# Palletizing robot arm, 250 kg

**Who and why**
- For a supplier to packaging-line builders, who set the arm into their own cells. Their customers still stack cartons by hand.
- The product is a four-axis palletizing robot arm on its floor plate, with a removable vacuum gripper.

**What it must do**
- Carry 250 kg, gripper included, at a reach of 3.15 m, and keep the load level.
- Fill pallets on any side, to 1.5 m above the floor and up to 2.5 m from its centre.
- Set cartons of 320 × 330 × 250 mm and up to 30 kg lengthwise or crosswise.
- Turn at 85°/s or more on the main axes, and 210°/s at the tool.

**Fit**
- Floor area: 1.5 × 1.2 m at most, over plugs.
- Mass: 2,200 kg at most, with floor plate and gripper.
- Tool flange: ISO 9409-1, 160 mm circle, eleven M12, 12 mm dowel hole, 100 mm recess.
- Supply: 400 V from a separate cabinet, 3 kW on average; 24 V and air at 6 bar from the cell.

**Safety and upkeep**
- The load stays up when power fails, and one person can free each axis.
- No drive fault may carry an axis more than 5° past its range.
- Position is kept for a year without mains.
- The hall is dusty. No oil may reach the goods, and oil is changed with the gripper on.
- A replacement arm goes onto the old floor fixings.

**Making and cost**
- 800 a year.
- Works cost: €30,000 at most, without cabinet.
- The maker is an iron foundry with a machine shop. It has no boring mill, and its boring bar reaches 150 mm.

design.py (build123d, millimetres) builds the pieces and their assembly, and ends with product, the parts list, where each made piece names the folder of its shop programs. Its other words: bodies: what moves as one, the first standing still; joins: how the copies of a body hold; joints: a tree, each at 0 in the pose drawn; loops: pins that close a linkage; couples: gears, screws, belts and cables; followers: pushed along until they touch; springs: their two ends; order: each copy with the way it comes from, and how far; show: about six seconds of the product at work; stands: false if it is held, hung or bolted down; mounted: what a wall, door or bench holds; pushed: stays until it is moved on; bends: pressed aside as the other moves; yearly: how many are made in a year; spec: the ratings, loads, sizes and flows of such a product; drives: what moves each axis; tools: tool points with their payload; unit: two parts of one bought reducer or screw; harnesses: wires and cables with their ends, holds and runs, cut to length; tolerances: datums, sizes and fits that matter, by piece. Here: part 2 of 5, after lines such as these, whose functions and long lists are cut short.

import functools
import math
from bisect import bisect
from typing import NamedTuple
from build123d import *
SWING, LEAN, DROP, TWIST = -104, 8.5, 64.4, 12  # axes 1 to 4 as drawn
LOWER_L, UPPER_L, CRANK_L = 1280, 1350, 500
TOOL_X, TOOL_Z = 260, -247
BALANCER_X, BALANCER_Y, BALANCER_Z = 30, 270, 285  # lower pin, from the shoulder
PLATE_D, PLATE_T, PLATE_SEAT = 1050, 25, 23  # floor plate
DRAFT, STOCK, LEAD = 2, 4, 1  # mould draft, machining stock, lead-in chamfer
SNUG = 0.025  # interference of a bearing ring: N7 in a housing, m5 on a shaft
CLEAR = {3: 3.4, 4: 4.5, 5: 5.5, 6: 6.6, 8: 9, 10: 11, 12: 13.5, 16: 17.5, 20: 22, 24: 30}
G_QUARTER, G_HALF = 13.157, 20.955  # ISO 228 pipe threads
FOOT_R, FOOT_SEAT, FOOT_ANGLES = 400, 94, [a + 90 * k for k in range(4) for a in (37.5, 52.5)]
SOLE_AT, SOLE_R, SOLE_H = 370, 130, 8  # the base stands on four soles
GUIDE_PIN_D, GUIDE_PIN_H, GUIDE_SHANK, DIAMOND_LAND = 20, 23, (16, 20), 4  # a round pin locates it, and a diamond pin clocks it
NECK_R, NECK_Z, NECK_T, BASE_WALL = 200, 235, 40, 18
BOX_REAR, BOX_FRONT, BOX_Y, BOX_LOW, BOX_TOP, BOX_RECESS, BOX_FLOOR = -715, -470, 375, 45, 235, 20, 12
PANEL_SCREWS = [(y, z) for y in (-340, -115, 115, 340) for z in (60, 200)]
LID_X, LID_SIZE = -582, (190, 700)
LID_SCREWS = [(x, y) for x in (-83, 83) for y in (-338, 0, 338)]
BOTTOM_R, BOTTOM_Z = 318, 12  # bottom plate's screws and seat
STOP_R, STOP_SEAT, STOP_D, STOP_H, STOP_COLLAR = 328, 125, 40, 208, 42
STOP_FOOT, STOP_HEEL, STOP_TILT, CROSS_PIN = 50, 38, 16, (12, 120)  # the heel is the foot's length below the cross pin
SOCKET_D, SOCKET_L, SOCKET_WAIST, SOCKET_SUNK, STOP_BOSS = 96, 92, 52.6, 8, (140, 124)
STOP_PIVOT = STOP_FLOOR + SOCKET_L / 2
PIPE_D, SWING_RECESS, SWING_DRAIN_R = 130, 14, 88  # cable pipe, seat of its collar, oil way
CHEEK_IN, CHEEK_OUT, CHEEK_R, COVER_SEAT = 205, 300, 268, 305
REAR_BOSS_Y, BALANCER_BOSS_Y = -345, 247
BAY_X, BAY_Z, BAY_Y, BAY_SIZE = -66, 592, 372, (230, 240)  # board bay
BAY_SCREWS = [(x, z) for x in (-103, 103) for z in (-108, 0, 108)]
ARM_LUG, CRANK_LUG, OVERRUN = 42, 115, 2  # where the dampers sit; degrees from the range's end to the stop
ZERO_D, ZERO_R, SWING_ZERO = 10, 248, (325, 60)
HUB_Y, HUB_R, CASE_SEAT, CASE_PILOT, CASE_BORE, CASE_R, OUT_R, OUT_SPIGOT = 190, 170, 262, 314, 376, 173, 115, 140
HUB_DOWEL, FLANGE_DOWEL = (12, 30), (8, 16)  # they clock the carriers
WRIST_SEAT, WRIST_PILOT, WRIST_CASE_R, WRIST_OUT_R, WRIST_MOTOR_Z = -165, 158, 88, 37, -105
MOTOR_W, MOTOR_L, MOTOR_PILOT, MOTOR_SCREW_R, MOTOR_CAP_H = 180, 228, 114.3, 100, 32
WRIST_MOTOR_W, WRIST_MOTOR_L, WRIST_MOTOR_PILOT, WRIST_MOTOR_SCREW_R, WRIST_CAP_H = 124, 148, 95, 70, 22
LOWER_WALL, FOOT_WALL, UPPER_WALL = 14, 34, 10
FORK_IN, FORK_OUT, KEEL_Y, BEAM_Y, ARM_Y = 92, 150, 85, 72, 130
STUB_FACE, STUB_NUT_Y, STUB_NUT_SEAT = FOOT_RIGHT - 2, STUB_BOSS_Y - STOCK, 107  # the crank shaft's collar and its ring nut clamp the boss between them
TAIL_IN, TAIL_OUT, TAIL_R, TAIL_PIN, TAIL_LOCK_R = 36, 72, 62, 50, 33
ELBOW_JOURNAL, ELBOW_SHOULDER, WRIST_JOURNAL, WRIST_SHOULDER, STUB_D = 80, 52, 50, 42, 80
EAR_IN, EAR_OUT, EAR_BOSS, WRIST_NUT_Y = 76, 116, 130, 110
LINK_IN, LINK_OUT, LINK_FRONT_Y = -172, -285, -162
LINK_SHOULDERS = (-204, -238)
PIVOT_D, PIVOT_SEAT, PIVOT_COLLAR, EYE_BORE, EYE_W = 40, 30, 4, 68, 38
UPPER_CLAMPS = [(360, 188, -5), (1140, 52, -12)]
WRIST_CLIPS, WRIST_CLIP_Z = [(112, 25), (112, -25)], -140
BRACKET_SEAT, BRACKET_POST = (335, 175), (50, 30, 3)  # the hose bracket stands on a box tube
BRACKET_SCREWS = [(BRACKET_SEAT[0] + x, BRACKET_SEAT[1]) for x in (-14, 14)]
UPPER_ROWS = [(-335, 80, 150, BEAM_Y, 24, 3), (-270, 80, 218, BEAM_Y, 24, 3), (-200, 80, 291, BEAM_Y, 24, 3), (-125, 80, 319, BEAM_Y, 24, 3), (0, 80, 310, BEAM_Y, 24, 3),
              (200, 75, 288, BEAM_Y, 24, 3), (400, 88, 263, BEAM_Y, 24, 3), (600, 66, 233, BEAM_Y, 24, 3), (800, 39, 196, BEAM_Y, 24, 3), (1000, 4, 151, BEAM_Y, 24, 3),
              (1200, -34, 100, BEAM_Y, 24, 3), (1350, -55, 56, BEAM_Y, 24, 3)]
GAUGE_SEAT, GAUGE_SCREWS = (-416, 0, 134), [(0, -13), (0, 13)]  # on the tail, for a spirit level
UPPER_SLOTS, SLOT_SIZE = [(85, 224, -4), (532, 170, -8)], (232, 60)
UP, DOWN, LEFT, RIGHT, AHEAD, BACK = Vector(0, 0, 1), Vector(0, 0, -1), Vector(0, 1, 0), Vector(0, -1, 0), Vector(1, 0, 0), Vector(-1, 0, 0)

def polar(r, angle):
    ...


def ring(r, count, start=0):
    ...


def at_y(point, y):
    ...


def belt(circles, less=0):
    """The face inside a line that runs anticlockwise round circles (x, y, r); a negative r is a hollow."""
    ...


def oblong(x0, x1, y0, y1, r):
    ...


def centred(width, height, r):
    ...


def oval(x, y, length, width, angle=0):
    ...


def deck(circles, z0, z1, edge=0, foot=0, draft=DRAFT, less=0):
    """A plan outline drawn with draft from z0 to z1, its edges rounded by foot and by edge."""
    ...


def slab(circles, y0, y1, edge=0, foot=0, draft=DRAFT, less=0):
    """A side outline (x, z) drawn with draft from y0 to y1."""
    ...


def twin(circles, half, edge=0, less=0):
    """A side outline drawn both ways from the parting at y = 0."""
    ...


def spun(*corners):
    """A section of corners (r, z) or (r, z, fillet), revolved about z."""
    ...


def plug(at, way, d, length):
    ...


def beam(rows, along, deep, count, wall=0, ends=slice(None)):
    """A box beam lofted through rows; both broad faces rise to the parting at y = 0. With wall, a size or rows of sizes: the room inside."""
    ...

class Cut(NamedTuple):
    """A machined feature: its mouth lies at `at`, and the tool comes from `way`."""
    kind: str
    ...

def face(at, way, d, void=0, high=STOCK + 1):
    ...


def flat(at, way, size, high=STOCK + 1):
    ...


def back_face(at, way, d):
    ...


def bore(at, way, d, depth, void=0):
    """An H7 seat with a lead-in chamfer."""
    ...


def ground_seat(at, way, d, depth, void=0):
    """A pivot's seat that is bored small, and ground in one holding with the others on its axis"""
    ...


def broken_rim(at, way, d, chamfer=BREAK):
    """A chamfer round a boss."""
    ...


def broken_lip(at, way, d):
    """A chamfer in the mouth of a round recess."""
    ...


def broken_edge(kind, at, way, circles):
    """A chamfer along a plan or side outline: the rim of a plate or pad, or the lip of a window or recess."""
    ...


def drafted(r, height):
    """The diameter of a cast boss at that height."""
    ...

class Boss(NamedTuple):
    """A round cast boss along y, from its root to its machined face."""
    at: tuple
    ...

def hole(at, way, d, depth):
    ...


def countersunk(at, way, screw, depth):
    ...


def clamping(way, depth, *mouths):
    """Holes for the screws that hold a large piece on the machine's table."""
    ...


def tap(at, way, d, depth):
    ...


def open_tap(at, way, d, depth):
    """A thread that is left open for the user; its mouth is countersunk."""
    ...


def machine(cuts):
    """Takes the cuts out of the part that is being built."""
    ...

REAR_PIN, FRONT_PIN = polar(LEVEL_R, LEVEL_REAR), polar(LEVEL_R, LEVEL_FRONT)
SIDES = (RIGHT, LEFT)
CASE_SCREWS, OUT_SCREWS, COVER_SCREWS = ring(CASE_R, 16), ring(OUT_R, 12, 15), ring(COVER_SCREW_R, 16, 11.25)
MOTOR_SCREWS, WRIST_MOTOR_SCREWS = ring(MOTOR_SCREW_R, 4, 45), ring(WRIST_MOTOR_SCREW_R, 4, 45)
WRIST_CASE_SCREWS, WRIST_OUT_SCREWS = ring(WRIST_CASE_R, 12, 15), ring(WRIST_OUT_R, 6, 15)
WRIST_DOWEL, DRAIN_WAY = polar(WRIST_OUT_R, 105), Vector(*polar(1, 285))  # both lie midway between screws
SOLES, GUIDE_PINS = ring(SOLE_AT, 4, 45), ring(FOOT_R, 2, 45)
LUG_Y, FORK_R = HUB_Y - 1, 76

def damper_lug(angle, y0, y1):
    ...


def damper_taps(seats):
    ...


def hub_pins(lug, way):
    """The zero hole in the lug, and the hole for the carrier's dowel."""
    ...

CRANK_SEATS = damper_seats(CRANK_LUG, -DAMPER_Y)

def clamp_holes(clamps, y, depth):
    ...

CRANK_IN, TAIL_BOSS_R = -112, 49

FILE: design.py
CRANK_BOSS = Boss((0, 0), 84, -130, CRANK_IN)


def tail_fork(outline):
    """The slot for the parallel rod's head, with a pad round the pin on each side whose slope leads the rod in."""
    pads = [slab([(-CRANK_L, 0, 44)], s * (TAIL_IN + 10), s * (TAIL_IN - 3), draft=45) for s in (1, -1)]
    return slab(outline, -TAIL_IN - 4, TAIL_IN + 4, edge=5, foot=5, draft=0).cut(*pads)


def tail_cuts():
    pin = Vector(-CRANK_L, 0, 0)
    return [*[cut for way in SIDES for cut in (bore(pin + way * TAIL_OUT, way, TAIL_PIN, TAIL_OUT - TAIL_IN + 5), back_face(pin + way * TAIL_IN, way, 70))],
            tap(pin + (TAIL_LOCK_R, -TAIL_OUT, 0), RIGHT, 6, 14)]


@functools.cache
def crank_skin():
    with BuildPart() as skin:
        add(slab([(-CRANK_L, 0, TAIL_R), (-300, -72, 62), (-70, -55, 115), (-280, 305, -300)], -160, 100, draft=0))
        add(deck([(-600, -60, 10), (-335, -130, -60), (-185, -93, 50), (80, -133, 10), (80, -126, 10), (-140, -86, -30), (-335, -10, 80), (-600, 60, 10)], -250, 150, draft=0), mode=Mode.INTERSECT)
        fillet([e for e in skin.edges() if abs((e % 0.5).Y) < 0.99], 8)
        add(deck([(-300, -50, 10), (-185, -128, 10), (-114, -124, 10), (-290, 30, 10)], -128, -18, edge=8, foot=8, draft=0))  # the neck's root: 85 MPa at most with the load at full reach
        add(slab([(0, 0, 200)], CRANK_IN - 2, -146, edge=10, foot=5))
        add(spun((0, 130), (HUB_R + 12, 130), (HUB_R + 12, 145), (HUB_R - 0.5, 147, 9), (HUB_R - 2, HUB_Y + STOCK), (0, HUB_Y + STOCK)).rotate(Axis.X, 90))
        add(CRANK_BOSS.cast())
        add(damper_lug(CRANK_LUG, -128, -LUG_Y))
        add(twin([(-CRANK_L, 0, TAIL_BOSS_R)], TAIL_OUT + STOCK))
    return skin.part


def crank_rooms():
    return [tail_fork([(-600, -150, 10), (-425, -150, 10), (-385, -60, -30), (-215, 60, 10), (-600, 120, 10)]), plug((0, -200, 0), LEFT, 100, 100),
            plug((-440, 5, -60), (180, -52, -6), 40, 250),  # hollow neck
            spun((88, 100), (88, 138, 8), (142, 138, 8), (166, 100)).rotate(Axis.X, 90).cut(slab([(-20, 0, 30), (-230, 110, 10), (-200, -215, 10)], 0, -200, draft=0))]  # solid toward the neck


CRANK_CUTS = [
    face((0, -HUB_Y, 0), RIGHT, 2 * HUB_R + 4, void=100), ground_seat((0, -HUB_Y, 0), RIGHT, OUT_SPIGOT, 8, void=100), *[tap(at_y(p, -HUB_Y), RIGHT, 16, 36) for p in OUT_SCREWS],
    face((0, CRANK_IN, 0), LEFT, 172, void=100), ground_seat((0, CRANK_IN, 0), LEFT, 125 - SNUG, 48, void=100),
    *[face(way * TAIL_OUT + (-CRANK_L, 0, 0), way, 2 * TAIL_BOSS_R) for way in SIDES], *tail_cuts(),
    CRANK_BOSS.rim(), *[broken_rim(way * TAIL_OUT + (-CRANK_L, 0, 0), way, drafted(TAIL_BOSS_R, TAIL_OUT), LEAD) for way in SIDES],
]
CRANK_HOLD = clamping(RIGHT, 36, (182, -146, 0), (0, -146, -182), (-436, -70, -42)) + clamping(LEFT, 36, (-436, 70, -42))
CRANK_JIG = damper_taps(CRANK_SEATS) + hub_pins(CRANK_LUG, RIGHT)


def make_crank():
    with BuildPart() as crank:
        add(crank_skin())
        add(crank_rooms(), mode=Mode.SUBTRACT)
        machine(CRANK_CUTS + CRANK_JIG + CRANK_HOLD)
    return crank.part


# ---------------------------------------------------------------- parallel rod: an I-section along z
ROD_HALF = 32


@functools.cache
def parallel_rod_skin():
    with BuildPart() as skin:
        add(twin([(0, 0, 60), (246, 110, -200), (246, LOWER_L - 110, -200), (0, LOWER_L, 60), (-246, LOWER_L - 110, -200), (-246, 110, -200)], ROD_HALF - 2, edge=6))
        for side in (1, -1):
            add(slab(oblong(-29, 29, 100, LOWER_L - 100, 24), side * ROD_HALF, side * 8, edge=8, draft=15), mode=Mode.SUBTRACT)
        add([twin([(0, z, 53)], ROD_HALF + STOCK) for z in (0, LOWER_L)])
    return skin.part


def parallel_rod_rooms():
    return [plug((0, -45, z), LEFT, 64, 90) for z in (0, LOWER_L)]


PARALLEL_ROD_CUTS = [cut for z in (0, LOWER_L) for cut in (
    *[face(way * ROD_HALF + (0, 0, z), way, 110, void=64) for way in SIDES],
    bore((0, -ROD_HALF, z), RIGHT, 80 - SNUG, ROD_HALF + 20, void=64), bore((0, ROD_HALF, z), LEFT, 72, ROD_HALF - 19, void=64))]
PARALLEL_ROD_HOLD = clamping(LEFT, 18, (0, 8, 135), (0, 8, LOWER_L - 135))


def make_parallel_rod():
    with BuildPart() as rod:
        add(parallel_rod_skin())
        add(parallel_rod_rooms(), mode=Mode.SUBTRACT)
        machine(PARALLEL_ROD_CUTS + PARALLEL_ROD_HOLD)
    return rod.part


# ---------------------------------------------------------------- upper arm: x from the elbow to the wrist
KEEL = [(-CRANK_L, 0, TAIL_R + 2), (-378, -55, -63), (-130, -42, -50), (0, 0, 80), (190, -72, -120), (255, 98, 27), (-318, 122, 40)]
KEEL_END = (-370, 52, 28)  # the rear end of the keel's core
UPPER_TAPS = [(-325, 132, KEEL_Y - 2), (-125, 126, KEEL_Y - 2), (712, 168, BEAM_Y), (702, 110, BEAM_Y), (1202, 66, BEAM_Y), (1192, 10, BEAM_Y)]  # for the user's equipment
TAP_BOSS, ELBOW_BOSS_R, WRIST_BOSS_R, TAIL_RECESS = 2, 69, 60, 84
ELBOW_BORE = 96  # milled through between the cups, 1 clear of the spacer all round
ELBOW_CORE = ELBOW_BORE - 2 * STOCK


@functools.cache
def upper_arm_skin():
    with BuildPart() as skin:
        add(beam(UPPER_ROWS, AHEAD, UP, 40))
        add(twin(KEEL, KEEL_Y - 2, edge=9))
        add(twin([(0, 0, ELBOW_BOSS_R)], KEEL_Y + STOCK))
        add(twin([(UPPER_L, 0, WRIST_BOSS_R)], BEAM_Y + STOCK))
        add(slab(oval(UPPER_L - 52, 20, 84, 56, -18), 8 - BEAM_Y, -BEAM_Y - TAP_BOSS, edge=1, draft=15))  # pad beside the wrist's hub
        add(twin(oblong(-29, 40, -45, 0, 4), 25, edge=3).translate(GAUGE_SEAT))
        add([slab([(x, z, 19)], y - 8, y + TAP_BOSS, edge=1, draft=15) for x, z, y in UPPER_TAPS])
    return skin.part


def upper_arm_rooms():
    hubs = [slab([(x, 0, r)], s * 100, s * y, edge=4, draft=0) for x, r, y in ((UPPER_L, 64, WRIST_SHOULDER - 6),) for s in (1, -1)]
    hollow = beam(UPPER_ROWS, AHEAD, UP, 40, UPPER_WALL, slice(1, 40)).cut(*hubs)
    keel = slab([KEEL_END, (-125, 42, 22), (0, 0, -74), (105, -20, 25), (250, 30, 25), (250, 120, 25), (-270, 120, 25)], -54, 54, edge=10, foot=10, draft=0)
    tip = slab(oblong(UPPER_L - 135, UPPER_L + 90, -110, 130, 20), -WRIST_SHOULDER + 8, WRIST_SHOULDER - 8, edge=16, foot=16, draft=0)
    slots = [slab(oval(x, z, *SLOT_SIZE, angle), -95, 95, draft=0) for x, z, angle in UPPER_SLOTS]
    tail = tail_fork([(-CRANK_L - 5, 0, 78), (-358, -18, 28), (*KEEL_END[:2], -KEEL_END[2] - UPPER_WALL)])  # it clears the parallel rod with the crank's damper squeezed
    return [hollow, keel, tip, *slots, plug((0, -95, 0), LEFT, ELBOW_CORE, 190), plug((UPPER_L, -95, 0), LEFT, 58, 190), tail]


UPPER_ARM_HOLD = [cut for c in clamp_holes(UPPER_CLAMPS, BEAM_Y, UPPER_WALL + 2) for cut in (c, c._replace(at=at_y((c.at.X, c.at.Z), -BEAM_Y), way=RIGHT, d=9))]
UPPER_ARM_CUTS = [
    *[cut for way in SIDES for cut in (
        face(way * KEEL_Y, way, 140, void=ELBOW_CORE), ground_seat(way * KEEL_Y, way, 110 - SNUG, KEEL_Y - ELBOW_SHOULDER, void=ELBOW_CORE),
        face(-way, way, ELBOW_BORE, void=ELBOW_CORE, high=ELBOW_SHOULDER + 1),
        face(way * (BEAM_Y + 1) + (UPPER_L, 0, 0), way, 122, void=58), ground_seat(way * (BEAM_Y + 1) + (UPPER_L, 0, 0), way, 68 - SNUG, BEAM_Y + 1 - WRIST_SHOULDER, void=58),
        bore(way * WRIST_SHOULDER + (UPPER_L, 0, 0), way, 62, 9, void=58),
        face(way * TAIL_OUT + (-CRANK_L, 0, 0), way, TAIL_RECESS, high=KEEL_Y - TAIL_OUT + STOCK), broken_lip(way * (KEEL_Y - 2) + (-CRANK_L, 0, 0), way, TAIL_RECESS),
        broken_rim(way * KEEL_Y, way, drafted(ELBOW_BOSS_R, KEEL_Y), chamfer=LEAD), broken_rim(way * (BEAM_Y + 1) + (UPPER_L, 0, 0), way, drafted(WRIST_BOSS_R, BEAM_Y + 1)))],
    *tail_cuts(), *UPPER_ARM_HOLD,
    *[open_tap((x, y + TAP_BOSS, z), LEFT, 12, 18) for x, z, y in UPPER_TAPS], *[tap(Vector(GAUGE_SEAT) + p, UP, 5, 12) for p in GAUGE_SCREWS],
]


def make_upper_arm():
    with BuildPart() as arm:
        add(upper_arm_skin())
        for room in upper_arm_rooms():
            add(room, mode=Mode.SUBTRACT)
        machine(UPPER_ARM_CUTS)
    return arm.part


# ---------------------------------------------------------------- triangular link: cranked from the lower rod's plane to the upper rod's
LINK = [(*REAR_PIN, 47), (0, 45, 66), (*FRONT_PIN, 47), (40, 562, -300), (-165, -38, 300)]
LINK_POCKETS = [[(-335, 172, 18), (-130, 92, 18), (-215, 200, 18)], [(-165, 222, 18), (-75, 112, 18), (45, 112, 18), (85, 222, 18)], [(140, 232, 18), (105, 122, 18), (268, 258, 18)]]
LINK_PANELS = [[(-352, 156, 10), (-120, 52, 10), (-120, 222, 10)], [(60, 70, 10), (282, 268, 10), (60, 230, 10)]]  # sunk between the edge ribs of both wings
LINK_T, LINK_WEB, LINK_EDGE, LINK_FACE = 44, 15, 7, -262
LINK_PARTING = LINK_FACE + LINK_T - LINK_EDGE
LINK_BOSSES = [*[Boss((0, 0), 66.5, LINK_PARTING, y) for y in (LINK_IN, LINK_OUT)], Boss(REAR_PIN, 35, REAR_BOSS_Y + 20, REAR_BOSS_Y), Boss(FRONT_PIN, 37, LINK_FRONT_Y - 20, LINK_FRONT_Y)]
REAR_RECESS, FRONT_RECESS = 36, 54  # for the heads of the pins' screws


def link_band(outer, inner):
    """What lies between two depths under the link's outer face."""
    rear, front = REAR_BOSS_Y + 4, LINK_FRONT_Y - LINK_T - 2
    bends = [(-345, rear, 1), (-150, LINK_FACE, -1), (75, LINK_FACE, 1), (270, front, -1)]
    skin = [(-520, rear + outer + 5, 5), *[(x, y + s * 120, s * 120 - outer) for x, y, s in bends], (450, front + outer + 5, 5)]
    back = [(450, front + inner - 5, 5), *[(x, y + s * 120, inner - s * 120) for x, y, s in reversed(bends)], (-520, rear + inner - 5, 5)]
    return deck(skin + back, -150, 420, draft=0)


@functools.cache
def link_skin():
    with BuildPart() as skin:
        add(slab(LINK, -150, -360, draft=1.2))
        add(link_band(0, LINK_T), mode=Mode.INTERSECT)
        fillet([e for e in skin.edges() if abs((e % 0.5).Y) < 0.9], LINK_EDGE)
        for pocket in LINK_POCKETS:
            add(slab(pocket, -150, -360, less=-3) & link_band(LINK_WEB, 70), mode=Mode.SUBTRACT)
        for panel in LINK_PANELS:
            add(slab(panel, -360, -150, less=-3) & link_band(-30, -0.5).translate((-16, 0, 0)), mode=Mode.SUBTRACT)
        add([boss.cast() for boss in LINK_BOSSES])
        add(slab(oval(-52, 42, 46, 26, 140), -255, -278, edge=4))  # boss beside the hub
        add(slab(oblong(-72, 14, 182, 224, 14), -255, -267, edge=3))  # foundry mark's pad
    return skin.part


def link_rooms():
    return [plug((0, -300, 0), LEFT, 78, 140)]


LINK_CUTS = [
    face((0, LINK_OUT, 0), RIGHT, 134, void=78), ground_seat((0, LINK_OUT, 0), RIGHT, 90 - SNUG, LINK_SHOULDERS[1] - LINK_OUT, void=78),
    face((0, LINK_IN, 0), LEFT, 142, void=78), ground_seat((0, LINK_IN, 0), LEFT, 90 - SNUG, LINK_IN - LINK_SHOULDERS[0], void=78),
    face(at_y(REAR_PIN, REAR_BOSS_Y), RIGHT, 74), bore(at_y(REAR_PIN, REAR_BOSS_Y), RIGHT, PIVOT_D, PIVOT_SEAT + 2), hole(at_y(REAR_PIN, REAR_BOSS_Y + PIVOT_SEAT + 2), RIGHT, CLEAR[12], 18),
    face(at_y(REAR_PIN, -CHEEK_OUT), LEFT, REAR_RECESS), broken_lip(at_y(REAR_PIN, REAR_BOSS_Y + 4 + LINK_T), LEFT, REAR_RECESS),
    face(at_y(FRONT_PIN, LINK_FRONT_Y), LEFT, 78), bore(at_y(FRONT_PIN, LINK_FRONT_Y), LEFT, PIVOT_D, PIVOT_SEAT + 4),
    face(at_y(FRONT_PIN, LINK_FRONT_Y - PIVOT_SEAT - 2), RIGHT, FRONT_RECESS, high=16), broken_lip(at_y(FRONT_PIN, LINK_FRONT_Y - LINK_T - 2), RIGHT, FRONT_RECESS),
    *[boss.rim() for boss in LINK_BOSSES],
]
LINK_HOLD = clamping(RIGHT, LINK_WEB + 3, *[at_y(p, LINK_FACE) for p in ((-105, 203), (47, 203), (-60, 125), (30, 125))])


def make_triangular_link():
    with BuildPart() as link:
        add(link_skin())
        add(link_rooms(), mode=Mode.SUBTRACT)
        machine(LINK_CUTS + LINK_HOLD)
    return link.part


# ---------------------------------------------------------------- wrist housing: origin on the wrist pivot
WRIST_EAR = [(0, 0, 50), (185, -105, 40), (285, -120, 24), (*FRONT_PIN, 48), (92, 52, -42)]
WRIST_ARM = [(0, 0, 50), (185, -110, 40), (275, -128, 20)]
EAR_RECESS = [(182, -95, 20), (262, -98, 20), (322, 168, 16), (270, 165, 16), (186, -15, 20)]
EAR_HOLLOW = [(175, -45, 16), (280, -60, 16), (320, 150, 16), (262, 150, 16)]
EAR_BOSSES = [*[Boss((0, 0), 47, s * (EAR_IN + 10), s * EAR_BOSS) for s in (1, -1)], Boss(FRONT_PIN, 38, -EAR_IN - 10, -EAR_OUT)]
DRUM_R = 105
WEB_LEDGE = Vector(140, 55, -87)  # a level seat on the sloping web for each clamping screw


@functools.cache
def wrist_skin():
    with BuildPart() as skin:
        add(slab(WRIST_EAR, -EAR_IN - 1, -EAR_OUT + 2, edge=8, foot=4))
        add(slab(EAR_RECESS, -EAR_OUT, -EAR_OUT + 10, draft=40), mode=Mode.SUBTRACT)
        add(slab(EAR_HOLLOW, -EAR_IN, -EAR_IN - 18, edge=6, draft=8), mode=Mode.SUBTRACT)
        add(slab(WRIST_ARM, EAR_IN + 1, EAR_OUT - 2, edge=8, foot=4))
        add([boss.cast() for boss in EAR_BOSSES])
        add(slab(oblong(-30, 28, -19, 19, 6), -EAR_IN - 20, -EAR_IN + STOCK).translate(at_y(BRACKET_SEAT, 0)))
        add(slab([(218, 88, 15)], -EAR_IN - 20, -EAR_IN + 1, edge=2))  # boss for a cable tie
        add(deck([(TOOL_X, 0, DRUM_R)], WRIST_SEAT - STOCK, WRIST_MOTOR_Z - 3, edge=6))
        add(deck(oblong(TOOL_X - 64, TOOL_X + 64, -59, 59, 9), WRIST_MOTOR_Z - 10, WRIST_MOTOR_Z + STOCK))
        add(slab([(112, -90, 12), (185, -125, 12)], -EAR_IN - 10, EAR_IN + 10, draft=0))  # cross web
        add([slab(oblong(-12, 10, -16, 1, 2), s * (EAR_IN + 5), s * (WEB_LEDGE.Y - 9)).translate((WEB_LEDGE.X, 0, WEB_LEDGE.Z)) for s in (1, -1)])
        add(deck(oval(WRIST_CLIPS[0][0], 0, 76, 24, 90), -92, WRIST_CLIP_Z - STOCK))
    return skin.part


def wrist_rooms():
    r = WRIST_PILOT / 2 - STOCK
    return [spun((0, WRIST_SEAT - 10), (r, WRIST_SEAT - 10), (r, WRIST_SEAT + 24, 4), (56, WRIST_SEAT + 24), (56, WRIST_SEAT + 42, 4), (38, WRIST_SEAT + 42), (38, WRIST_MOTOR_Z + 10), (0, WRIST_MOTOR_Z + 10)).translate((TOOL_X, 0, 0))]


WRIST_PORT = Vector(TOOL_X, EAR_OUT - 4, WRIST_SEAT + 35)
WRIST_FILLER = [face(WRIST_PORT, LEFT, 30, high=3), tap(WRIST_PORT, LEFT, G_HALF, 18), hole(WRIST_PORT, LEFT, 10, 60)]
WRIST_CUTS = [
    *[cut for way in SIDES for cut in (face(way * EAR_BOSS, way, 96), bore(way * EAR_BOSS, way, 76, EAR_BOSS - WRIST_NUT_Y), ground_seat(way * WRIST_NUT_Y, way, WRIST_JOURNAL, WRIST_NUT_Y - EAR_IN + 1))],
    face(at_y(FRONT_PIN, -EAR_OUT), RIGHT, 80), bore(at_y(FRONT_PIN, -EAR_OUT), RIGHT, PIVOT_D, PIVOT_SEAT + 0.5), countersunk(at_y(FRONT_PIN, -EAR_IN - 1), LEFT, 12, 10),
    bore((TOOL_X + DRUM_R, 0, WRIST_SEAT + 12), AHEAD, ZERO_D, 12),
    flat(at_y(BRACKET_SEAT, -EAR_IN), LEFT, (68, 46)), *[tap(at_y(p, -EAR_IN), LEFT, 8, 19) for p in BRACKET_SCREWS],
    face((TOOL_X, 0, WRIST_SEAT), DOWN, 214, void=WRIST_PILOT - 2 * STOCK), bore((TOOL_X, 0, WRIST_SEAT), DOWN, WRIST_PILOT, 14, void=WRIST_PILOT - 2 * STOCK),
    *[tap((TOOL_X + x, y, WRIST_SEAT), DOWN, 8, 18) for x, y in WRIST_CASE_SCREWS],
    flat((WRIST_CLIPS[0][0], 0, WRIST_CLIP_Z), DOWN, (30, 84)), *[tap((x, y, WRIST_CLIP_Z), DOWN, 6, 14) for x, y in WRIST_CLIPS],
    flat((TOOL_X, 0, WRIST_MOTOR_Z), UP, (136, 119)), bore((TOOL_X, 0, WRIST_MOTOR_Z), UP, WRIST_MOTOR_PILOT, 10, void=76),
    *[tap((TOOL_X + x, y, WRIST_MOTOR_Z), UP, 8, 18) for x, y in WRIST_MOTOR_SCREWS], *WRIST_FILLER,
    *[boss.rim() for boss in EAR_BOSSES], broken_rim((TOOL_X, 0, WRIST_SEAT), DOWN, drafted(DRUM_R, STOCK), LEAD),
]
WRIST_HOLD = clamping(RIGHT, 16, *[at_y(p, 10 - EAR_OUT) for p in ((292, 135), (205, -30), (260, -30))]) + clamping(UP, 36, WEB_LEDGE, WEB_LEDGE + RIGHT * 2 * WEB_LEDGE.Y)


def make_wrist_housing():
    with BuildPart() as housing:
        add(wrist_skin())
        add(wrist_rooms(), mode=Mode.SUBTRACT)
        machine(WRIST_CUTS + WRIST_HOLD)
    return housing.part


# ---------------------------------------------------------------- rod eyes: neck along z
EYE_R, EYE_HALF, EYE_NECK, EYE_SOCKET, TUBE_D, TUBE_WALL = 48, 21, 80, 25, 38, 4
EYE_NECK_D = 45


@functools.cache
def eye_skin():
    with BuildPart() as skin:
        add(twin([(0, 0, EYE_R), (62, 70, -42), (0, 62, 15), (-62, 70, -42)], EYE_HALF - 2, edge=4))
        add(twin([(0, 0, EYE_R - 5)], EYE_HALF + 2))
        add(spun((0, 36), (EYE_NECK_D / 2, 36), (EYE_NECK_D / 2, EYE_NECK + 2), (0, EYE_NECK + 2.8)))
    return skin.part


EYE_CUTS = [*[face(way * EYE_HALF, way, 2 * EYE_R - 4, high=3) for way in SIDES], bore(RIGHT * EYE_HALF, RIGHT, EYE_BORE - SNUG, EYE_HALF + EYE_W / 2),
            face(LEFT * (EYE_HALF + 0.5), RIGHT, 60, high=2.5), face((0, 0, EYE_NECK), UP, 50, high=4),
            *[broken_rim(way * EYE_HALF, way, drafted(EYE_R - 5, EYE_HALF)) for way in SIDES], broken_rim((0, 0, EYE_NECK), UP, EYE_NECK_D)]
ROD_EYE_CUTS = EYE_CUTS + [bore((0, 0, EYE_NECK), UP, TUBE_D + 0.4, EYE_SOCKET)]  # a rod's two seats are bored after welding, parallel and to its length
BALANCER_EYE_CUTS = EYE_CUTS + [tap((0, 0, EYE_NECK), UP, 20, 30)]


def eye(cuts):
    with BuildPart() as body:
        add(eye_skin())
        machine(cuts)
    return body.part


def make_rod_eye():
    return eye(ROD_EYE_CUTS)


def make_balancer_eye():
    return eye(BALANCER_EYE_CUTS)


# ---------------------------------------------------------------- die-cast motor covers
CAP_WALL = 3


def motor_outline(width, screw_r):
    """A square with its corners cut off and fluted for the flange screws."""
    a, b, corner = width / 2 - 9, width * 0.222, []
    for k in range(4):
        for x, y, r in ((a, b, 9), (*polar(screw_r + 3, 45), -12), (b, a, 9)):
            p = Vector(x, y).rotate(Axis.Z, 90 * k)
            corner.append((p.X, p.Y, r))
    return corner


MAIN_OUTLINE, WRIST_OUTLINE = motor_outline(MOTOR_W, MOTOR_SCREW_R), motor_outline(WRIST_MOTOR_W, WRIST_MOTOR_SCREW_R + 2)
CAP_SCREWS, WRIST_CAP_SCREWS = [c[:2] for c in MAIN_OUTLINE if c[2] > 0], [c[:2] for c in WRIST_OUTLINE[::3]]


def cap_shapes(outline, screws, height):
    """The outside of a motor cover, and its inside with the cored screw holes."""
    room = deck(outline, -1, height - CAP_WALL, edge=1.5, less=CAP_WALL).cut(*[deck([(x, y, 9.5)], height, -2) for x, y in screws])
    return deck(outline, 0, height, edge=2.5), [room, *[deck([(x, y, 2.8 + height * 0.035)], -1, height + 1) for x, y in screws]]


def cap(outline, screws, height):
    outside, inside = cap_shapes(outline, screws, height)
    with BuildPart() as cover:
        add(outside)
        add(inside, mode=Mode.SUBTRACT)
    return cover.part


def make_motor_cover():
    return cap(MAIN_OUTLINE, CAP_SCREWS, MOTOR_CAP_H)


def make_wrist_motor_cover():
    return cap(WRIST_OUTLINE, WRIST_CAP_SCREWS, WRIST_CAP_H)


# ================================================================ turned pieces
class Turned(NamedTuple):
    """Steps (diameter, length) or (diameter, length, thread pitch), from z = 0 upward."""
    outside: list
    inside: list = ()
    cuts: list = ()
    edge: float = 0.8
    groove: tuple = ()  # for a snap ring in the lower bore: diameter, z and width
    flare: float = 0  # the bore widens by this angle from a short land in its middle to both ends


def steps_line(steps, sense, edge):
    """The line (r, z) of a row of steps, with a chamfer on each outer corner; sense is 1 outside and -1 inside."""
    line, z = [], 0
    for k, (d, length, *_) in enumerate(steps):
        for near, at, way in ((k - 1, z, 1), (k + 1, z + length, -1)):
            proud = not 0 <= near < len(steps) or sense * (d - steps[near][0]) > 3 * edge
            line += [(d / 2 - sense * edge, at), (d / 2, at + way * edge)][::way] if proud else [(d / 2, at)]
        z += length
    return [p for p, q in zip(line, line[1:] + [None]) if p != q]


def length_of(piece):
    return sum(step[1] for step in piece.outside)


def bore_line(piece, land=2):
    if not piece.flare:
        return steps_line(piece.inside, -1, piece.edge)
    (d, length), edge = piece.inside[0], piece.edge
    lip = d / 2 + ((length - land) / 2 - edge) * math.tan(math.radians(piece.flare))
    half = [(lip + edge, 0), (lip, edge), (d / 2, (length - land) / 2)]
    return half + [(r, length - z) for r, z in reversed(half)]


def turned(piece):
    inside = bore_line(piece) or [(0, 0), (0, length_of(piece))]
    with BuildPart() as body:
        with BuildSketch(Plane.XZ):
            Polygon(*steps_line(piece.outside, 1, piece.edge), *reversed(inside), align=None)
            if piece.groove:
                with Locations((0, piece.groove[1])):
                    Rectangle(piece.groove[0] / 2, piece.groove[2], align=Align.MIN, mode=Mode.SUBTRACT)
        revolve(axis=Axis.Z)
        machine(piece.cuts)
    return body.part


def tube(d, wall, length):
    with BuildPart() as body:
        with BuildSketch():
            Circle(d / 2)
            Circle(d / 2 - wall, mode=Mode.SUBTRACT)
        extrude(amount=length)
    return body.part


TIGHT, TURNED_TIGHT, SLIDING = 0.06, 0.09, 0.03  # a pressed shaft, ground or turned, is so much larger than its hole, a sliding one so much smaller
TAPER_BIG, TAPER_MID, TAPER_SMALL = (60, 110, 23.75, 22, 19), (50, 90, 21.75, 20, 17), (40, 68, 19, 19, 14.5)  # ISO 355: 30212, 30210, 32008
# At the elbow and the wrist, a tie bolt clamps journal, cone, spacer, cone and journal into one shaft. The cones slide on (g6); the spacer is ground
# to the length that preloads them, and the ring nuts only centre the arm in its fork.
CONE_PLAY, ELBOW_NOSE, WRIST_NOSE, TIE_SEAT = 0.02, 20, 10, 204
ELBOW_CONE_Y = ELBOW_SHOULDER + TAPER_BIG[2] - TAPER_BIG[3]
JOURNAL_Y = ELBOW_CONE_Y - ELBOW_NOSE
JOURNAL_ROOT = [(60 - CONE_PLAY, ELBOW_NOSE + TAPER_BIG[3]), (ELBOW_JOURNAL - SLIDING, 71), (ELBOW_JOURNAL - SLIDING, 20, 2)]
PIVOT_END = [(PIVOT_D, EYE_W - 2), (PIVOT_D, 16, 1.5)]
LINK_JOURNAL = Turned(JOURNAL_ROOT + [(70, 15.5), (50 + SNUG, 75.5), (50, 16, 1.5)], [(22, TIE_SEAT - JOURNAL_Y), (32, 69.75)])
BALANCER_JOURNAL = Turned(JOURNAL_ROOT + [(70, 84.25 - PIVOT_COLLAR), (52, PIVOT_COLLAR), *PIVOT_END], cuts=[tap((0, 0, 0), DOWN, 20, 48)])
ELBOW_SPACER = Turned([(75, 14), (ELBOW_BORE - 2, 2 * ELBOW_CONE_Y - 28), (75, 14)], [(60.1, 2 * ELBOW_CONE_Y)], edge=1.5)  # its belly centres it in the arm until the journals come
WRIST_SLEEVE = Turned([(40 - CONE_PLAY, WRIST_NOSE + TAPER_SMALL[2]), (WRIST_JOURNAL - SLIDING, 46), (WRIST_JOURNAL - SLIDING, 16, 1.5)], [(13, WRIST_NOSE + 55), (32, 26)])
WRIST_SPACER = Turned([(48, 2 * WRIST_SHOULDER)], [(40.1, 2 * WRIST_SHOULDER)], edge=0.6)  # the inner seals run on it

WRIST_NUT = Turned([(73, 11)], [(WRIST_JOURNAL, 11, 1.5)], [hole((x, y, 11), UP, 5, 6) for x, y in ring(31, 4)])
PIVOT_PIN = Turned([(PIVOT_D + TIGHT, PIVOT_SEAT), (52, PIVOT_COLLAR), *PIVOT_END], cuts=[tap((0, 0, 0), DOWN, 12, 30)])
PIVOT_NUT = Turned([(52, 3), (76, 10)], [(PIVOT_D, 13, 1.5)], [hole((x, y, 13), UP, 6, 6) for x, y in ring(30, 4, 20)])
TAIL_SHAFT = Turned([(TAIL_PIN - SLIDING, 2 * TAIL_OUT), (82, 5)], cuts=[tap((0, 0, 0), DOWN, 20, 25), tap((0, 0, 2 * TAIL_OUT + 5), UP, 20, 25), hole((TAIL_LOCK_R, 0, 2 * TAIL_OUT + 5), UP, CLEAR[6], 6)], edge=1.5)
TAIL_SPACER = Turned([(60, TAIL_IN - 20.05)], [(TAIL_PIN + 0.1, TAIL_IN - 20.05)])
STUB_THREAD, STUB_SEAT = 20, STUB_NUT_Y - STUB_FACE - 3  # the thread begins inside the boss
CRANK_SHAFT = Turned([(STUB_D - SLIDING, STUB_THREAD, 2), (STUB_D + TIGHT, STUB_SEAT), (92, 9), (STUB_D + SNUG, 44)])
LINER_SEAT, LINER_COLLAR = (120, 25), 6
CABLE_PIPE = Turned([(PIPE_D + TURNED_TIGHT, 24), (152, 5.9), (PIPE_D, 241.1)], [(118, 246), LINER_SEAT])  # the reducer traps its collar on an O-ring in the base
CABLE_GUIDE = Turned([(116, 250), (LINER_SEAT[0] + TURNED_TIGHT, LINER_SEAT[1]), (128, LINER_COLLAR)], [(100, 281)], edge=2.5)  # it hangs in the pipe, and keeps the wires off the steel
PIPE_FOOT = NECK_Z - SWING_RECESS - CABLE_PIPE.outside[0][1]
LINK_CAP = Turned([(90 - SNUG + TURNED_TIGHT, 7), (116, 5)])
WRIST_CAP = Turned([(76 + TURNED_TIGHT, 5), (80, 3)])
STOP_PIN = Turned([(STOP_FOOT, STOP_HEEL + STOP_SEAT - STOP_PIVOT + STOP_COLLAR), (STOP_D, STOP_H - STOP_COLLAR)], cuts=[hole((0, STOP_FOOT / 2, STOP_HEEL), LEFT, CROSS_PIN[0] + 1, STOP_FOOT + 1)], edge=2)
STOP_SOCKET = Turned([(SOCKET_D - 2 * SLIDING, SOCKET_L)], [(SOCKET_WAIST, SOCKET_L)], [hole((0, SOCKET_D / 2, SOCKET_L / 2), LEFT, CROSS_PIN[0] + 1, SOCKET_D + 1)], flare=STOP_TILT)
FLANGE_T, FLANGE_R = 32, 80  # ISO 9409-1-160-11-M12
FLANGE_BORE, FLANGE_RECESS, CARRIER_NOSE = 50, 8, 9
# Axis 4 drains through its hollow carrier into the flange's bore, which a cap shuts, and out through the rim, with the gripper in place.
WRIST_DRAIN = [tap(DRAIN_WAY * 100 + UP * 19, DRAIN_WAY, G_QUARTER, 14), hole(DRAIN_WAY * 100 + UP * 19, DRAIN_WAY, 8, 77)]
TOOL_FLANGE = Turned([(200, FLANGE_T)], [(100, FLANGE_RECESS), (FLANGE_BORE, FLANGE_T - FLANGE_RECESS)], [
    *[tap((x, y, 0), DOWN, 12, FLANGE_T + 4) for x, y in ring(FLANGE_R, 12)[1:]], bore((FLANGE_R, 0, 0), DOWN, 12, 14),
    *[face((x, y, 21), DOWN, 20, high=13) for x, y in WRIST_OUT_SCREWS], *[hole((x, y, 21), DOWN, CLEAR[12], 12) for x, y in WRIST_OUT_SCREWS],
    bore((*WRIST_DOWEL, FLANGE_T), UP, FLANGE_DOWEL[0], FLANGE_DOWEL[1] / 2), bore((100, 0, 22), AHEAD, ZERO_D, 8), *WRIST_DRAIN])


def make_link_journal():
    return turned(LINK_JOURNAL)


def make_balancer_journal():
    return turned(BALANCER_JOURNAL)


def make_wrist_journal():
    return turned(WRIST_SLEEVE)


def make_elbow_spacer():
    return turned(ELBOW_SPACER)


def make_wrist_spacer():
    return turned(WRIST_SPACER)


def make_wrist_nut():
    return turned(WRIST_NUT)


def make_pivot_pin():
    return turned(PIVOT_PIN)


def make_pivot_nut():
    return turned(PIVOT_NUT)


def make_parallel_rod_pin():
    return turned(TAIL_SHAFT)


def make_parallel_rod_spacer():
    return turned(TAIL_SPACER)


def make_crank_shaft():
    return turned(CRANK_SHAFT)


def make_cable_pipe():
    return turned(CABLE_PIPE)


def make_cable_guide():
    return turned(CABLE_GUIDE)


def make_link_cap():
    return turned(LINK_CAP)


def make_wrist_cap():
    return turned(WRIST_CAP)


def make_stop_pin():
    return turned(STOP_PIN)


def make_stop_socket():
    return turned(STOP_SOCKET)


def make_tool_flange():
    return turned(TOOL_FLANGE)


TUBE_START, VENT_D, VENT_AT = EYE_NECK - EYE_SOCKET, 4, 55
LOWER_TUBE_L, UPPER_TUBE_L = LOWER_L - 2 * TUBE_START, UPPER_L - 2 * TUBE_START


def tube_vents(length):
    """They let the air out while the eyes are welded on."""
    return [hole((0, -TUBE_D / 2, z), RIGHT, VENT_D, TUBE_WALL + 2) for z in (VENT_AT, length - VENT_AT)]


def levelling_tube(length):
    with BuildPart() as rod:
        add(tube(TUBE_D, TUBE_WALL, length))
        machine(tube_vents(length))
    return rod.part


def make_lower_levelling_tube():
    return levelling_tube(LOWER_TUBE_L)


def make_upper_levelling_tube():
    return levelling_tube(UPPER_TUBE_L)


# ================================================================ sheet and plate
class Plate(NamedTuple):
    """A flat blank: its outline and windows as belts, and what is drilled or milled afterwards."""
    t: float
    outline: list
    windows: list = ()
    cuts: list = ()


def deburred(piece, windows=0, faces=(DOWN, UP)):
    """The plate with the edges of its outline broken, and of so many of its windows."""
    edges = [*[("lip", window) for window in piece.windows[:windows]], ("rim", piece.outline)]
    return piece._replace(cuts=[*piece.cuts, *[broken_edge(kind, (0, 0, piece.t if way == UP else 0), way, circles) for way in faces for kind, circles in edges]])


def screw_holes(points, d):
    return [[(x, y, CLEAR[d] / 2)] for x, y in points]


def plate(piece):
    with BuildPart() as blank:
        with BuildSketch():
            add(belt(piece.outline))
            for window in piece.windows:
                add(belt(window), mode=Mode.SUBTRACT)
        extrude(amount=piece.t)
        machine(piece.cuts)
    return blank.part


class Folded(NamedTuple):
    """A strip of this width along y. Its back lies on z = 0; from each end it folds up by (angle, straight) in turn."""
    t: float
    radius: float
    width: float
    back: float
    legs: list
    holes: list  # (distance along the straights from the middle, y, diameter)


def folds(piece):
    """Each straight on the +x side: the distance at its start, and the place of its start on the outer face."""
    place, along, out = Location(), 0, [(0, Location())]
    for (angle, _), straight in zip(piece.legs, [piece.back / 2, *[leg[1] for leg in piece.legs]]):
        outer = piece.radius + piece.t
        place, along = place * Pos(straight, 0, outer) * Rot(0, -angle, 0) * Pos(0, 0, -outer), along + straight
        out.append((along, place))
    return out


def on_fold(piece, distance, y):
    along, place = [f for f in folds(piece) if f[0] <= abs(distance)][-1]
    return Rot(0, 0, 180 * (distance < 0)) * place * Pos(abs(distance) - along, -y if distance < 0 else y, 0)


def folded(piece):
    with BuildPart() as strip:
        for (_, place), straight, angle in zip(folds(piece), [piece.back / 2, *[leg[1] for leg in piece.legs]], [*[leg[0] for leg in piece.legs], 0]):
            with Locations(place):
                Box(straight, piece.width, piece.t, align=(Align.MIN, Align.CENTER, Align.MIN))
            if angle:
                end = place * Pos(straight, 0, piece.t / 2) * Rot(0, 90, 0) * Face.make_rect(piece.t, piece.width)
                revolve(end, Axis((place * Pos(straight, 0, piece.radius + piece.t)).position, RIGHT), angle)
        mirror(about=Plane.YZ)
        for distance, y, d in piece.holes:
            with Locations(on_fold(piece, distance, y)):
                Cylinder(d / 2, 3 * piece.t, mode=Mode.SUBTRACT)
    return strip.part


SHEET = 2
POWER_AT, SIGNAL_AT = (150, 130), (204, 98)  # on the connector plate, seen from outside
POWER_SCREWS = [(POWER_AT[0] + x, POWER_AT[1] + y) for x in (-16, 16) for y in (-51.5, 51.5)]  # size 16B bulkhead housing
BLANK_SCREWS = [(x, z) for x in (-74, 74) for z in (90, 170)]
ANCHORS = ring(PLATE_D / 2 - 40, 8, 22.5)  # the plate is anchored before the robot comes
SOLE_SEAT, PLATE_EDGE = 2 * SOLE_R + 12, 1.5  # the chamfer is wider than the flame strays
FLOOR_PLATE = Plate(PLATE_T, [(0, 0, PLATE_D / 2)], cuts=[
    *[face((x, y, PLATE_SEAT), UP, SOLE_SEAT, high=PLATE_T - PLATE_SEAT) for x, y in SOLES], *[tap((*polar(FOOT_R, a), PLATE_SEAT), UP, 24, PLATE_SEAT + 6) for a in FOOT_ANGLES],
    *[bore((x, y, PLATE_SEAT), UP, GUIDE_SHANK[0], PLATE_SEAT + 1) for x, y in GUIDE_PINS], *[Cut("hole", Vector(x, y, PLATE_T), UP, CLEAR[20], PLATE_T + 1, CLEAR[20] + 2 * LEAD) for x, y in ANCHORS],
    broken_rim((0, 0, PLATE_T), UP, PLATE_D, chamfer=PLATE_EDGE), *[broken_lip((x, y, PLATE_T), UP, SOLE_SEAT) for x, y in SOLES]])
GAUGE_COVER = Plate(3, centred(48, 42, 4), screw_holes(GAUGE_SCREWS, 5))
BASE_COVER = deburred(Plate(SHEET, centred(*LID_SIZE, 10), screw_holes(LID_SCREWS, 6)), faces=[UP])
CONNECTOR_PLATE = deburred(Plate(3, oblong(-351, 351, BOX_LOW + 2, 212, 10), [
    oblong(-262, -92, 76, 184, 4), oblong(-60, 60, 84, 176, 4), [(*SIGNAL_AT, 12.7)], oblong(POWER_AT[0] - 17.5, POWER_AT[0] + 17.5, POWER_AT[1] - 43, POWER_AT[1] + 43, 2),
    *screw_holes(PANEL_SCREWS, 6), *screw_holes(POWER_SCREWS + BLANK_SCREWS, 4)]), windows=1)
BLANKING_PLATE = Plate(SHEET, oblong(-84, 84, 62, 200, 4), screw_holes(BLANK_SCREWS, 4))
BOTTOM_PLATE = Plate(SHEET, [(0, 0, BOTTOM_R + 12)], screw_holes(ring(BOTTOM_R, 4, 18), 6))
BOARD_T, BOARD_GAP = 1.6, 8
SMB_SIZE, BRAKE_SIZE, SMB_AT, BRAKE_AT = (150, 84), (150, 56), (0, -46), (0, 58)  # on the board cover
SMB_HOLES, BRAKE_HOLES = ([(sx * (w / 2 - 5), sy * (h / 2 - 5)) for sx in columns for sy in (-1, 1)] for (w, h), columns in ((SMB_SIZE, (-1, 1)), (BRAKE_SIZE, (-1, 0, 1))))
BUTTONS = [(x, -10) for x in (-54, -18, 18, 54)]
RESOLVER_NETS = {n: ["EXC", "GND", f"SIN{n}", "VMID", f"COS{n}", "VMID", "GND"] for n in range(1, 5)}  # three pairs and their screen
BRAKE_NETS = {n: [f"BRAKE{n}", "GND", f"PTC{n - 1}", f"PTC{n}"] for n in range(1, 5)}
SMB_PLUGS = {"J1": ((-45, -14), ["+24V", "GND", "TX_P", "TX_N", "RX_P", "RX_N", "GND", "-"]), "J2": ((-45, 28), RESOLVER_NETS[1] + RESOLVER_NETS[2]),
             "J3": ((-45, 7), RESOLVER_NETS[3] + RESOLVER_NETS[4]), "J4": ((55, -8), ["VBAT", "GND"])}  # place, and the nets in the order of the pins
BRAKE_PLUGS = {"J1": ((-15, 17), ["+24V_BRAKE", "GND", "RELEASE", "PTC0", "PTC4", "-"]), "J2": ((-46, 17), sum(BRAKE_NETS.values(), []))}
BOARD_POSTS = [(at[0] + x, at[1] + y) for at, holes in ((SMB_AT, SMB_HOLES), (BRAKE_AT, BRAKE_HOLES)) for x, y in holes]
BATTERY_SCREWS = [(x, 13) for x in (-10, 70)]
BOARD_COVER = Plate(3, centred(*BAY_SIZE, 14), [*screw_holes(BAY_SCREWS, 6), *[[(BRAKE_AT[0] + x, BRAKE_AT[1] + y, 8)] for x, y in BUTTONS]],
                    [tap((x, y, 3), UP, 3, 4) for x, y in BOARD_POSTS + BATTERY_SCREWS])
BAY_GASKET = Plate(2, centred(*BAY_SIZE, 14), [centred(186, 196, 14), *screw_holes(BAY_SCREWS, 6)])
MOTOR_GASKET = Plate(2, MAIN_OUTLINE, [[(0, 0, 76)], *screw_holes(CAP_SCREWS, 5)])
WRIST_GASKET = Plate(2, WRIST_OUTLINE, [[(0, 0, 48)], *screw_holes(WRIST_CAP_SCREWS, 5)])
STRAP_Z, STRAP_REACH, STRAP_SCREWS = MOTOR_L - 53, 130, [(-20, 0), (20, 0)]  # it hangs beside a shoulder motor's sockets, and takes the leads' pull off the plugs
LEAD_STRAP = Plate(6, oblong(-30, STRAP_REACH + 10, -10, 10, 4), screw_holes(STRAP_SCREWS, 6), [tap((STRAP_REACH, 0, 6), UP, 6, 9)])


def make_floor_plate():
    return plate(FLOOR_PLATE)


def make_base_cover():
    return plate(BASE_COVER)


def make_connector_plate():
    return plate(CONNECTOR_PLATE)


def make_blanking_plate():
    return plate(BLANKING_PLATE)


def make_bottom_plate():
    return plate(BOTTOM_PLATE)


def make_board_cover():
    return plate(BOARD_COVER)


def make_bay_gasket():
    return plate(BAY_GASKET)


def make_motor_gasket():
    return plate(MOTOR_GASKET)


def make_wrist_motor_gasket():
    return plate(WRIST_GASKET)


def make_lead_strap():
    return plate(LEAD_STRAP)


def make_gauge_cover():
    return plate(GAUGE_COVER)


def make_measurement_board():
    return plate(Plate(BOARD_T, centred(*SMB_SIZE, 2), [[(x, y, 1.6)] for x, y in SMB_HOLES]))


def make_brake_release_board():
    return plate(Plate(BOARD_T, centred(*BRAKE_SIZE, 2), [[(x, y, 1.6)] for x, y in BRAKE_HOLES]))


# ================================================================ balancer: z up from its top pin
CAN_D, CAN_WALL, CAN_TOP, CAN_END, CAN_LIP = 219, 5, -56, -730, 12
PISTON_T, PISTON_HOME, ROD_D, ROD_BORE, ROD_END, GUIDE_D, GUIDE_L = 22, -80, 80, 64, 64, 56, 630
OUTER_SPRING, INNER_SPRING = (200, 22, 10), (148, 16, 14)  # outer diameter, wire, active coils
SPRING_FREE = 635  # 63 N/mm together: 2 kN with the arm upright, 19 kN at full lean
SPRING_STEP, SPRING_SPIGOT = 10, 14  # at each end a step centres the outer spring, and a spigot on that step the inner one
GUIDE_SEAT, SNAP_WIRE, BUSH_PLAY = 95, 3.2, 0.7  # the bushes run on drawn tube, which may be 0.35 off size
JACK_SCREWS = ring(78, 2, 35)  # screwed in 10 mm they hold the springs, and the balancer slides on or off its pins; their holes take grease


def balancer_line(lean):
    """From the lower pin to the top pin."""
    return at_y(polar(LOWER_L, 90 - lean), 0) - Vector(BALANCER_X, 0, BALANCER_Z)


BALANCER_L, BALANCER_SHORT = balancer_line(LEAN).length, round(LOWER_L - math.hypot(BALANCER_X, BALANCER_Z))
ROD_L = BALANCER_SHORT + PISTON_HOME - ROD_END
ROD_FOOT = ROD_END - BALANCER_L
SPRING_FOOT, SPRING_HEAD = CAN_END + 25, ROD_FOOT + ROD_L - PISTON_T
BALANCER_EAR = Plate(40, [(-102, CAN_TOP + 3, 3), (102, CAN_TOP + 3, 3), (88, -8, 14), (26, 60, 18), (-26, 60, 18), (-88, -8, 14)], [[(0, 0, 30)]],
                     [bore((0, 0, 40), UP, EYE_BORE - SNUG, 39, void=58), hole((0, 56, 40), UP, 18, 41)])
TOP_WALL = Turned([(CAN_D - 2 * CAN_WALL - 0.5, 8), (CAN_D, CAN_LIP)], [(GUIDE_D + 0.2, 8 + CAN_LIP)], [tap((x, y, 8 + CAN_LIP), UP, 12, CAN_LIP + 12) for x, y in JACK_SCREWS])
SPRING_SEAT = [(OUTER_SPRING[0] - 2 * OUTER_SPRING[1] - 2, SPRING_STEP), (INNER_SPRING[0] - 2 * INNER_SPRING[1] - 2, SPRING_SPIGOT)]
END_WALL = Turned([(CAN_D, CAN_LIP), (CAN_D - 2 * CAN_WALL - 0.5, 25 - CAN_LIP), *SPRING_SEAT], [(GUIDE_SEAT, 20), (ROD_D + 4, 5 + SPRING_STEP + SPRING_SPIGOT)],
                  groove=(GUIDE_SEAT + SNAP_WIRE, 3.6, 3.4))
CAN_L = CAN_TOP - CAN_END - 2 * CAN_LIP
CAN_TUBE = Turned([(CAN_D, CAN_L)], [(CAN_D - 2 * CAN_WALL, CAN_L)])  # its chamfers lead the end walls in, and open the seams for welding
GUIDE_TUBE = Turned([(GUIDE_D - 2 + TURNED_TIGHT, 50), (GUIDE_D, GUIDE_L - 50)], [(46, GUIDE_L)])
TIP_BUSH = Turned([(ROD_BORE - BUSH_PLAY, 50)], [(GUIDE_D - 2, 50)])
ROD_BUSH = Turned([(ROD_BORE + 3 + TURNED_TIGHT, 40)], [(GUIDE_D + BUSH_PLAY, 40)])
GUIDE_RING = Turned([(GUIDE_SEAT - 9, 11), (GUIDE_SEAT - 0.2, 13)], [(ROD_D + 1, 24)], edge=0.4)  # the snap ring passes over its nose
PISTON_SEAT, PISTON_L = ROD_D - 2, SPRING_SPIGOT + SPRING_STEP + PISTON_T  # the rod's turned end locates the piston for welding
PISTON = Turned([*SPRING_SEAT[::-1], (CAN_D - 2 * CAN_WALL - 4, PISTON_T)], [(PISTON_SEAT + 0.2, PISTON_L)])
PISTON_ROD = Turned([(ROD_D, ROD_L - PISTON_L), (PISTON_SEAT, PISTON_L)], [(68.2, 4), (68, 36, 2), (66, 6), (ROD_BORE, ROD_L - 86), (ROD_BORE + 3, 40)],
                    [hole((0, ROD_D / 2, 180), LEFT, 6, 10)])  # vent
ROD_PLUG = Turned([(ROD_D, 8), (68, 4), (68, 30, 2)], [(52, EYE_NECK - ROD_END + 8.5), (38, 7.5), (47 - 0.012, 10)], [hole((x, 0, 0), DOWN, 6, 6) for x in (-32, 32)])


def make_balancer_ear():
    return plate(BALANCER_EAR)


def make_balancer_top_wall():
    return turned(TOP_WALL)


def make_balancer_end_wall():
    return turned(END_WALL)


def make_balancer_can():
    return turned(CAN_TUBE)


def make_guide_tube():
    return turned(GUIDE_TUBE)


def make_tip_bush():
    return turned(TIP_BUSH)


def make_rod_bush():
    return turned(ROD_BUSH)


def make_guide_ring():
    return turned(GUIDE_RING)


def make_piston():
    return turned(PISTON)


def make_piston_rod():
    return turned(PISTON_ROD)


def make_rod_plug():
    return turned(ROD_PLUG)


def make_outer_spring():
    return tube(*OUTER_SPRING[:2], SPRING_HEAD - SPRING_FOOT)


def make_inner_spring():
    return tube(*INNER_SPRING[:2], SPRING_HEAD - SPRING_FOOT - 2 * SPRING_STEP)


# ================================================================ hose carrier, on the wrist
SWIVEL_X, SWIVEL_REACH, BRACKET_Z, BRACKET_H, HUB_Z, HUB_H, CONDUIT_D = 350, 325, 244, 206, 403, 62, 36
BRACKET_Y, SWIVEL_Y, SWIVEL_TURN = 82, 140, -22  # it stands left of the upper arm, which passes it at full drop
BRACKET_TOP = BRACKET_Z + BRACKET_H / 2
BRACKET_T, BRACKET_BEND = 6, 18  # thickness and outer radius
BRACKET_REACH = BRACKET_H / 2 + SWIVEL_Y - BRACKET_Y - 2 * BRACKET_BEND
HOSE_BRACKET = Folded(BRACKET_T, BRACKET_BEND - BRACKET_T, 90, BRACKET_H - 2 * BRACKET_BEND, [(90, 84)],
                      [(BRACKET_REACH, 0, 46), (-BRACKET_REACH, 0, 40.4), *[(z - BRACKET_Z, x - SWIVEL_X, CLEAR[8]) for x, z in BRACKET_SCREWS]])
SWIVEL_BORE, SWIVEL_NUT_Z, SWIVEL_NUT_H = 42, HUB_Z + HUB_H + 0.5, 10
SWIVEL_TOP = SWIVEL_NUT_Z + SWIVEL_NUT_H - 2  # a rubber bush in the tube's mouth grips the conduit and keeps it off the edge
SWIVEL_D, BUSH_OD, BUSH_L, BUSH_FLANGE = 50, 55, 24, (63, 2)  # the hub turns on two flanged polymer bushes, which also take the thrust
HUB_L = HUB_H - 2 * BUSH_FLANGE[1]
SWIVEL_TUBE = Turned([(78, 6), (56, HUB_Z - BRACKET_TOP - 6), (SWIVEL_D - SLIDING, HUB_H + 0.5), (48, SWIVEL_TOP - SWIVEL_NUT_Z, 1.5)], [(SWIVEL_BORE, SWIVEL_TOP - BRACKET_TOP)])
SWIVEL_HUB = Turned([(78, 6), (62, HUB_L - 6)], [(BUSH_OD - 2, HUB_L)], [bore((0, 0, HUB_L), UP, BUSH_OD, HUB_L + 0.5, void=BUSH_OD - 2)])
RETAINER_SCREWS = ring(32, 4, 45)
SWIVEL_NUT = Turned([(78, SWIVEL_NUT_H)], [(48.4, 2.5), (48, SWIVEL_NUT_H - 2.5, 1.5)],
                    [*[hole((x, 0, SWIVEL_NUT_H), UP, 5, 5) for x in (-32, 32)], *[tap((x, y, SWIVEL_NUT_H), UP, 4, SWIVEL_NUT_H + 2) for x, y in RETAINER_SCREWS]])
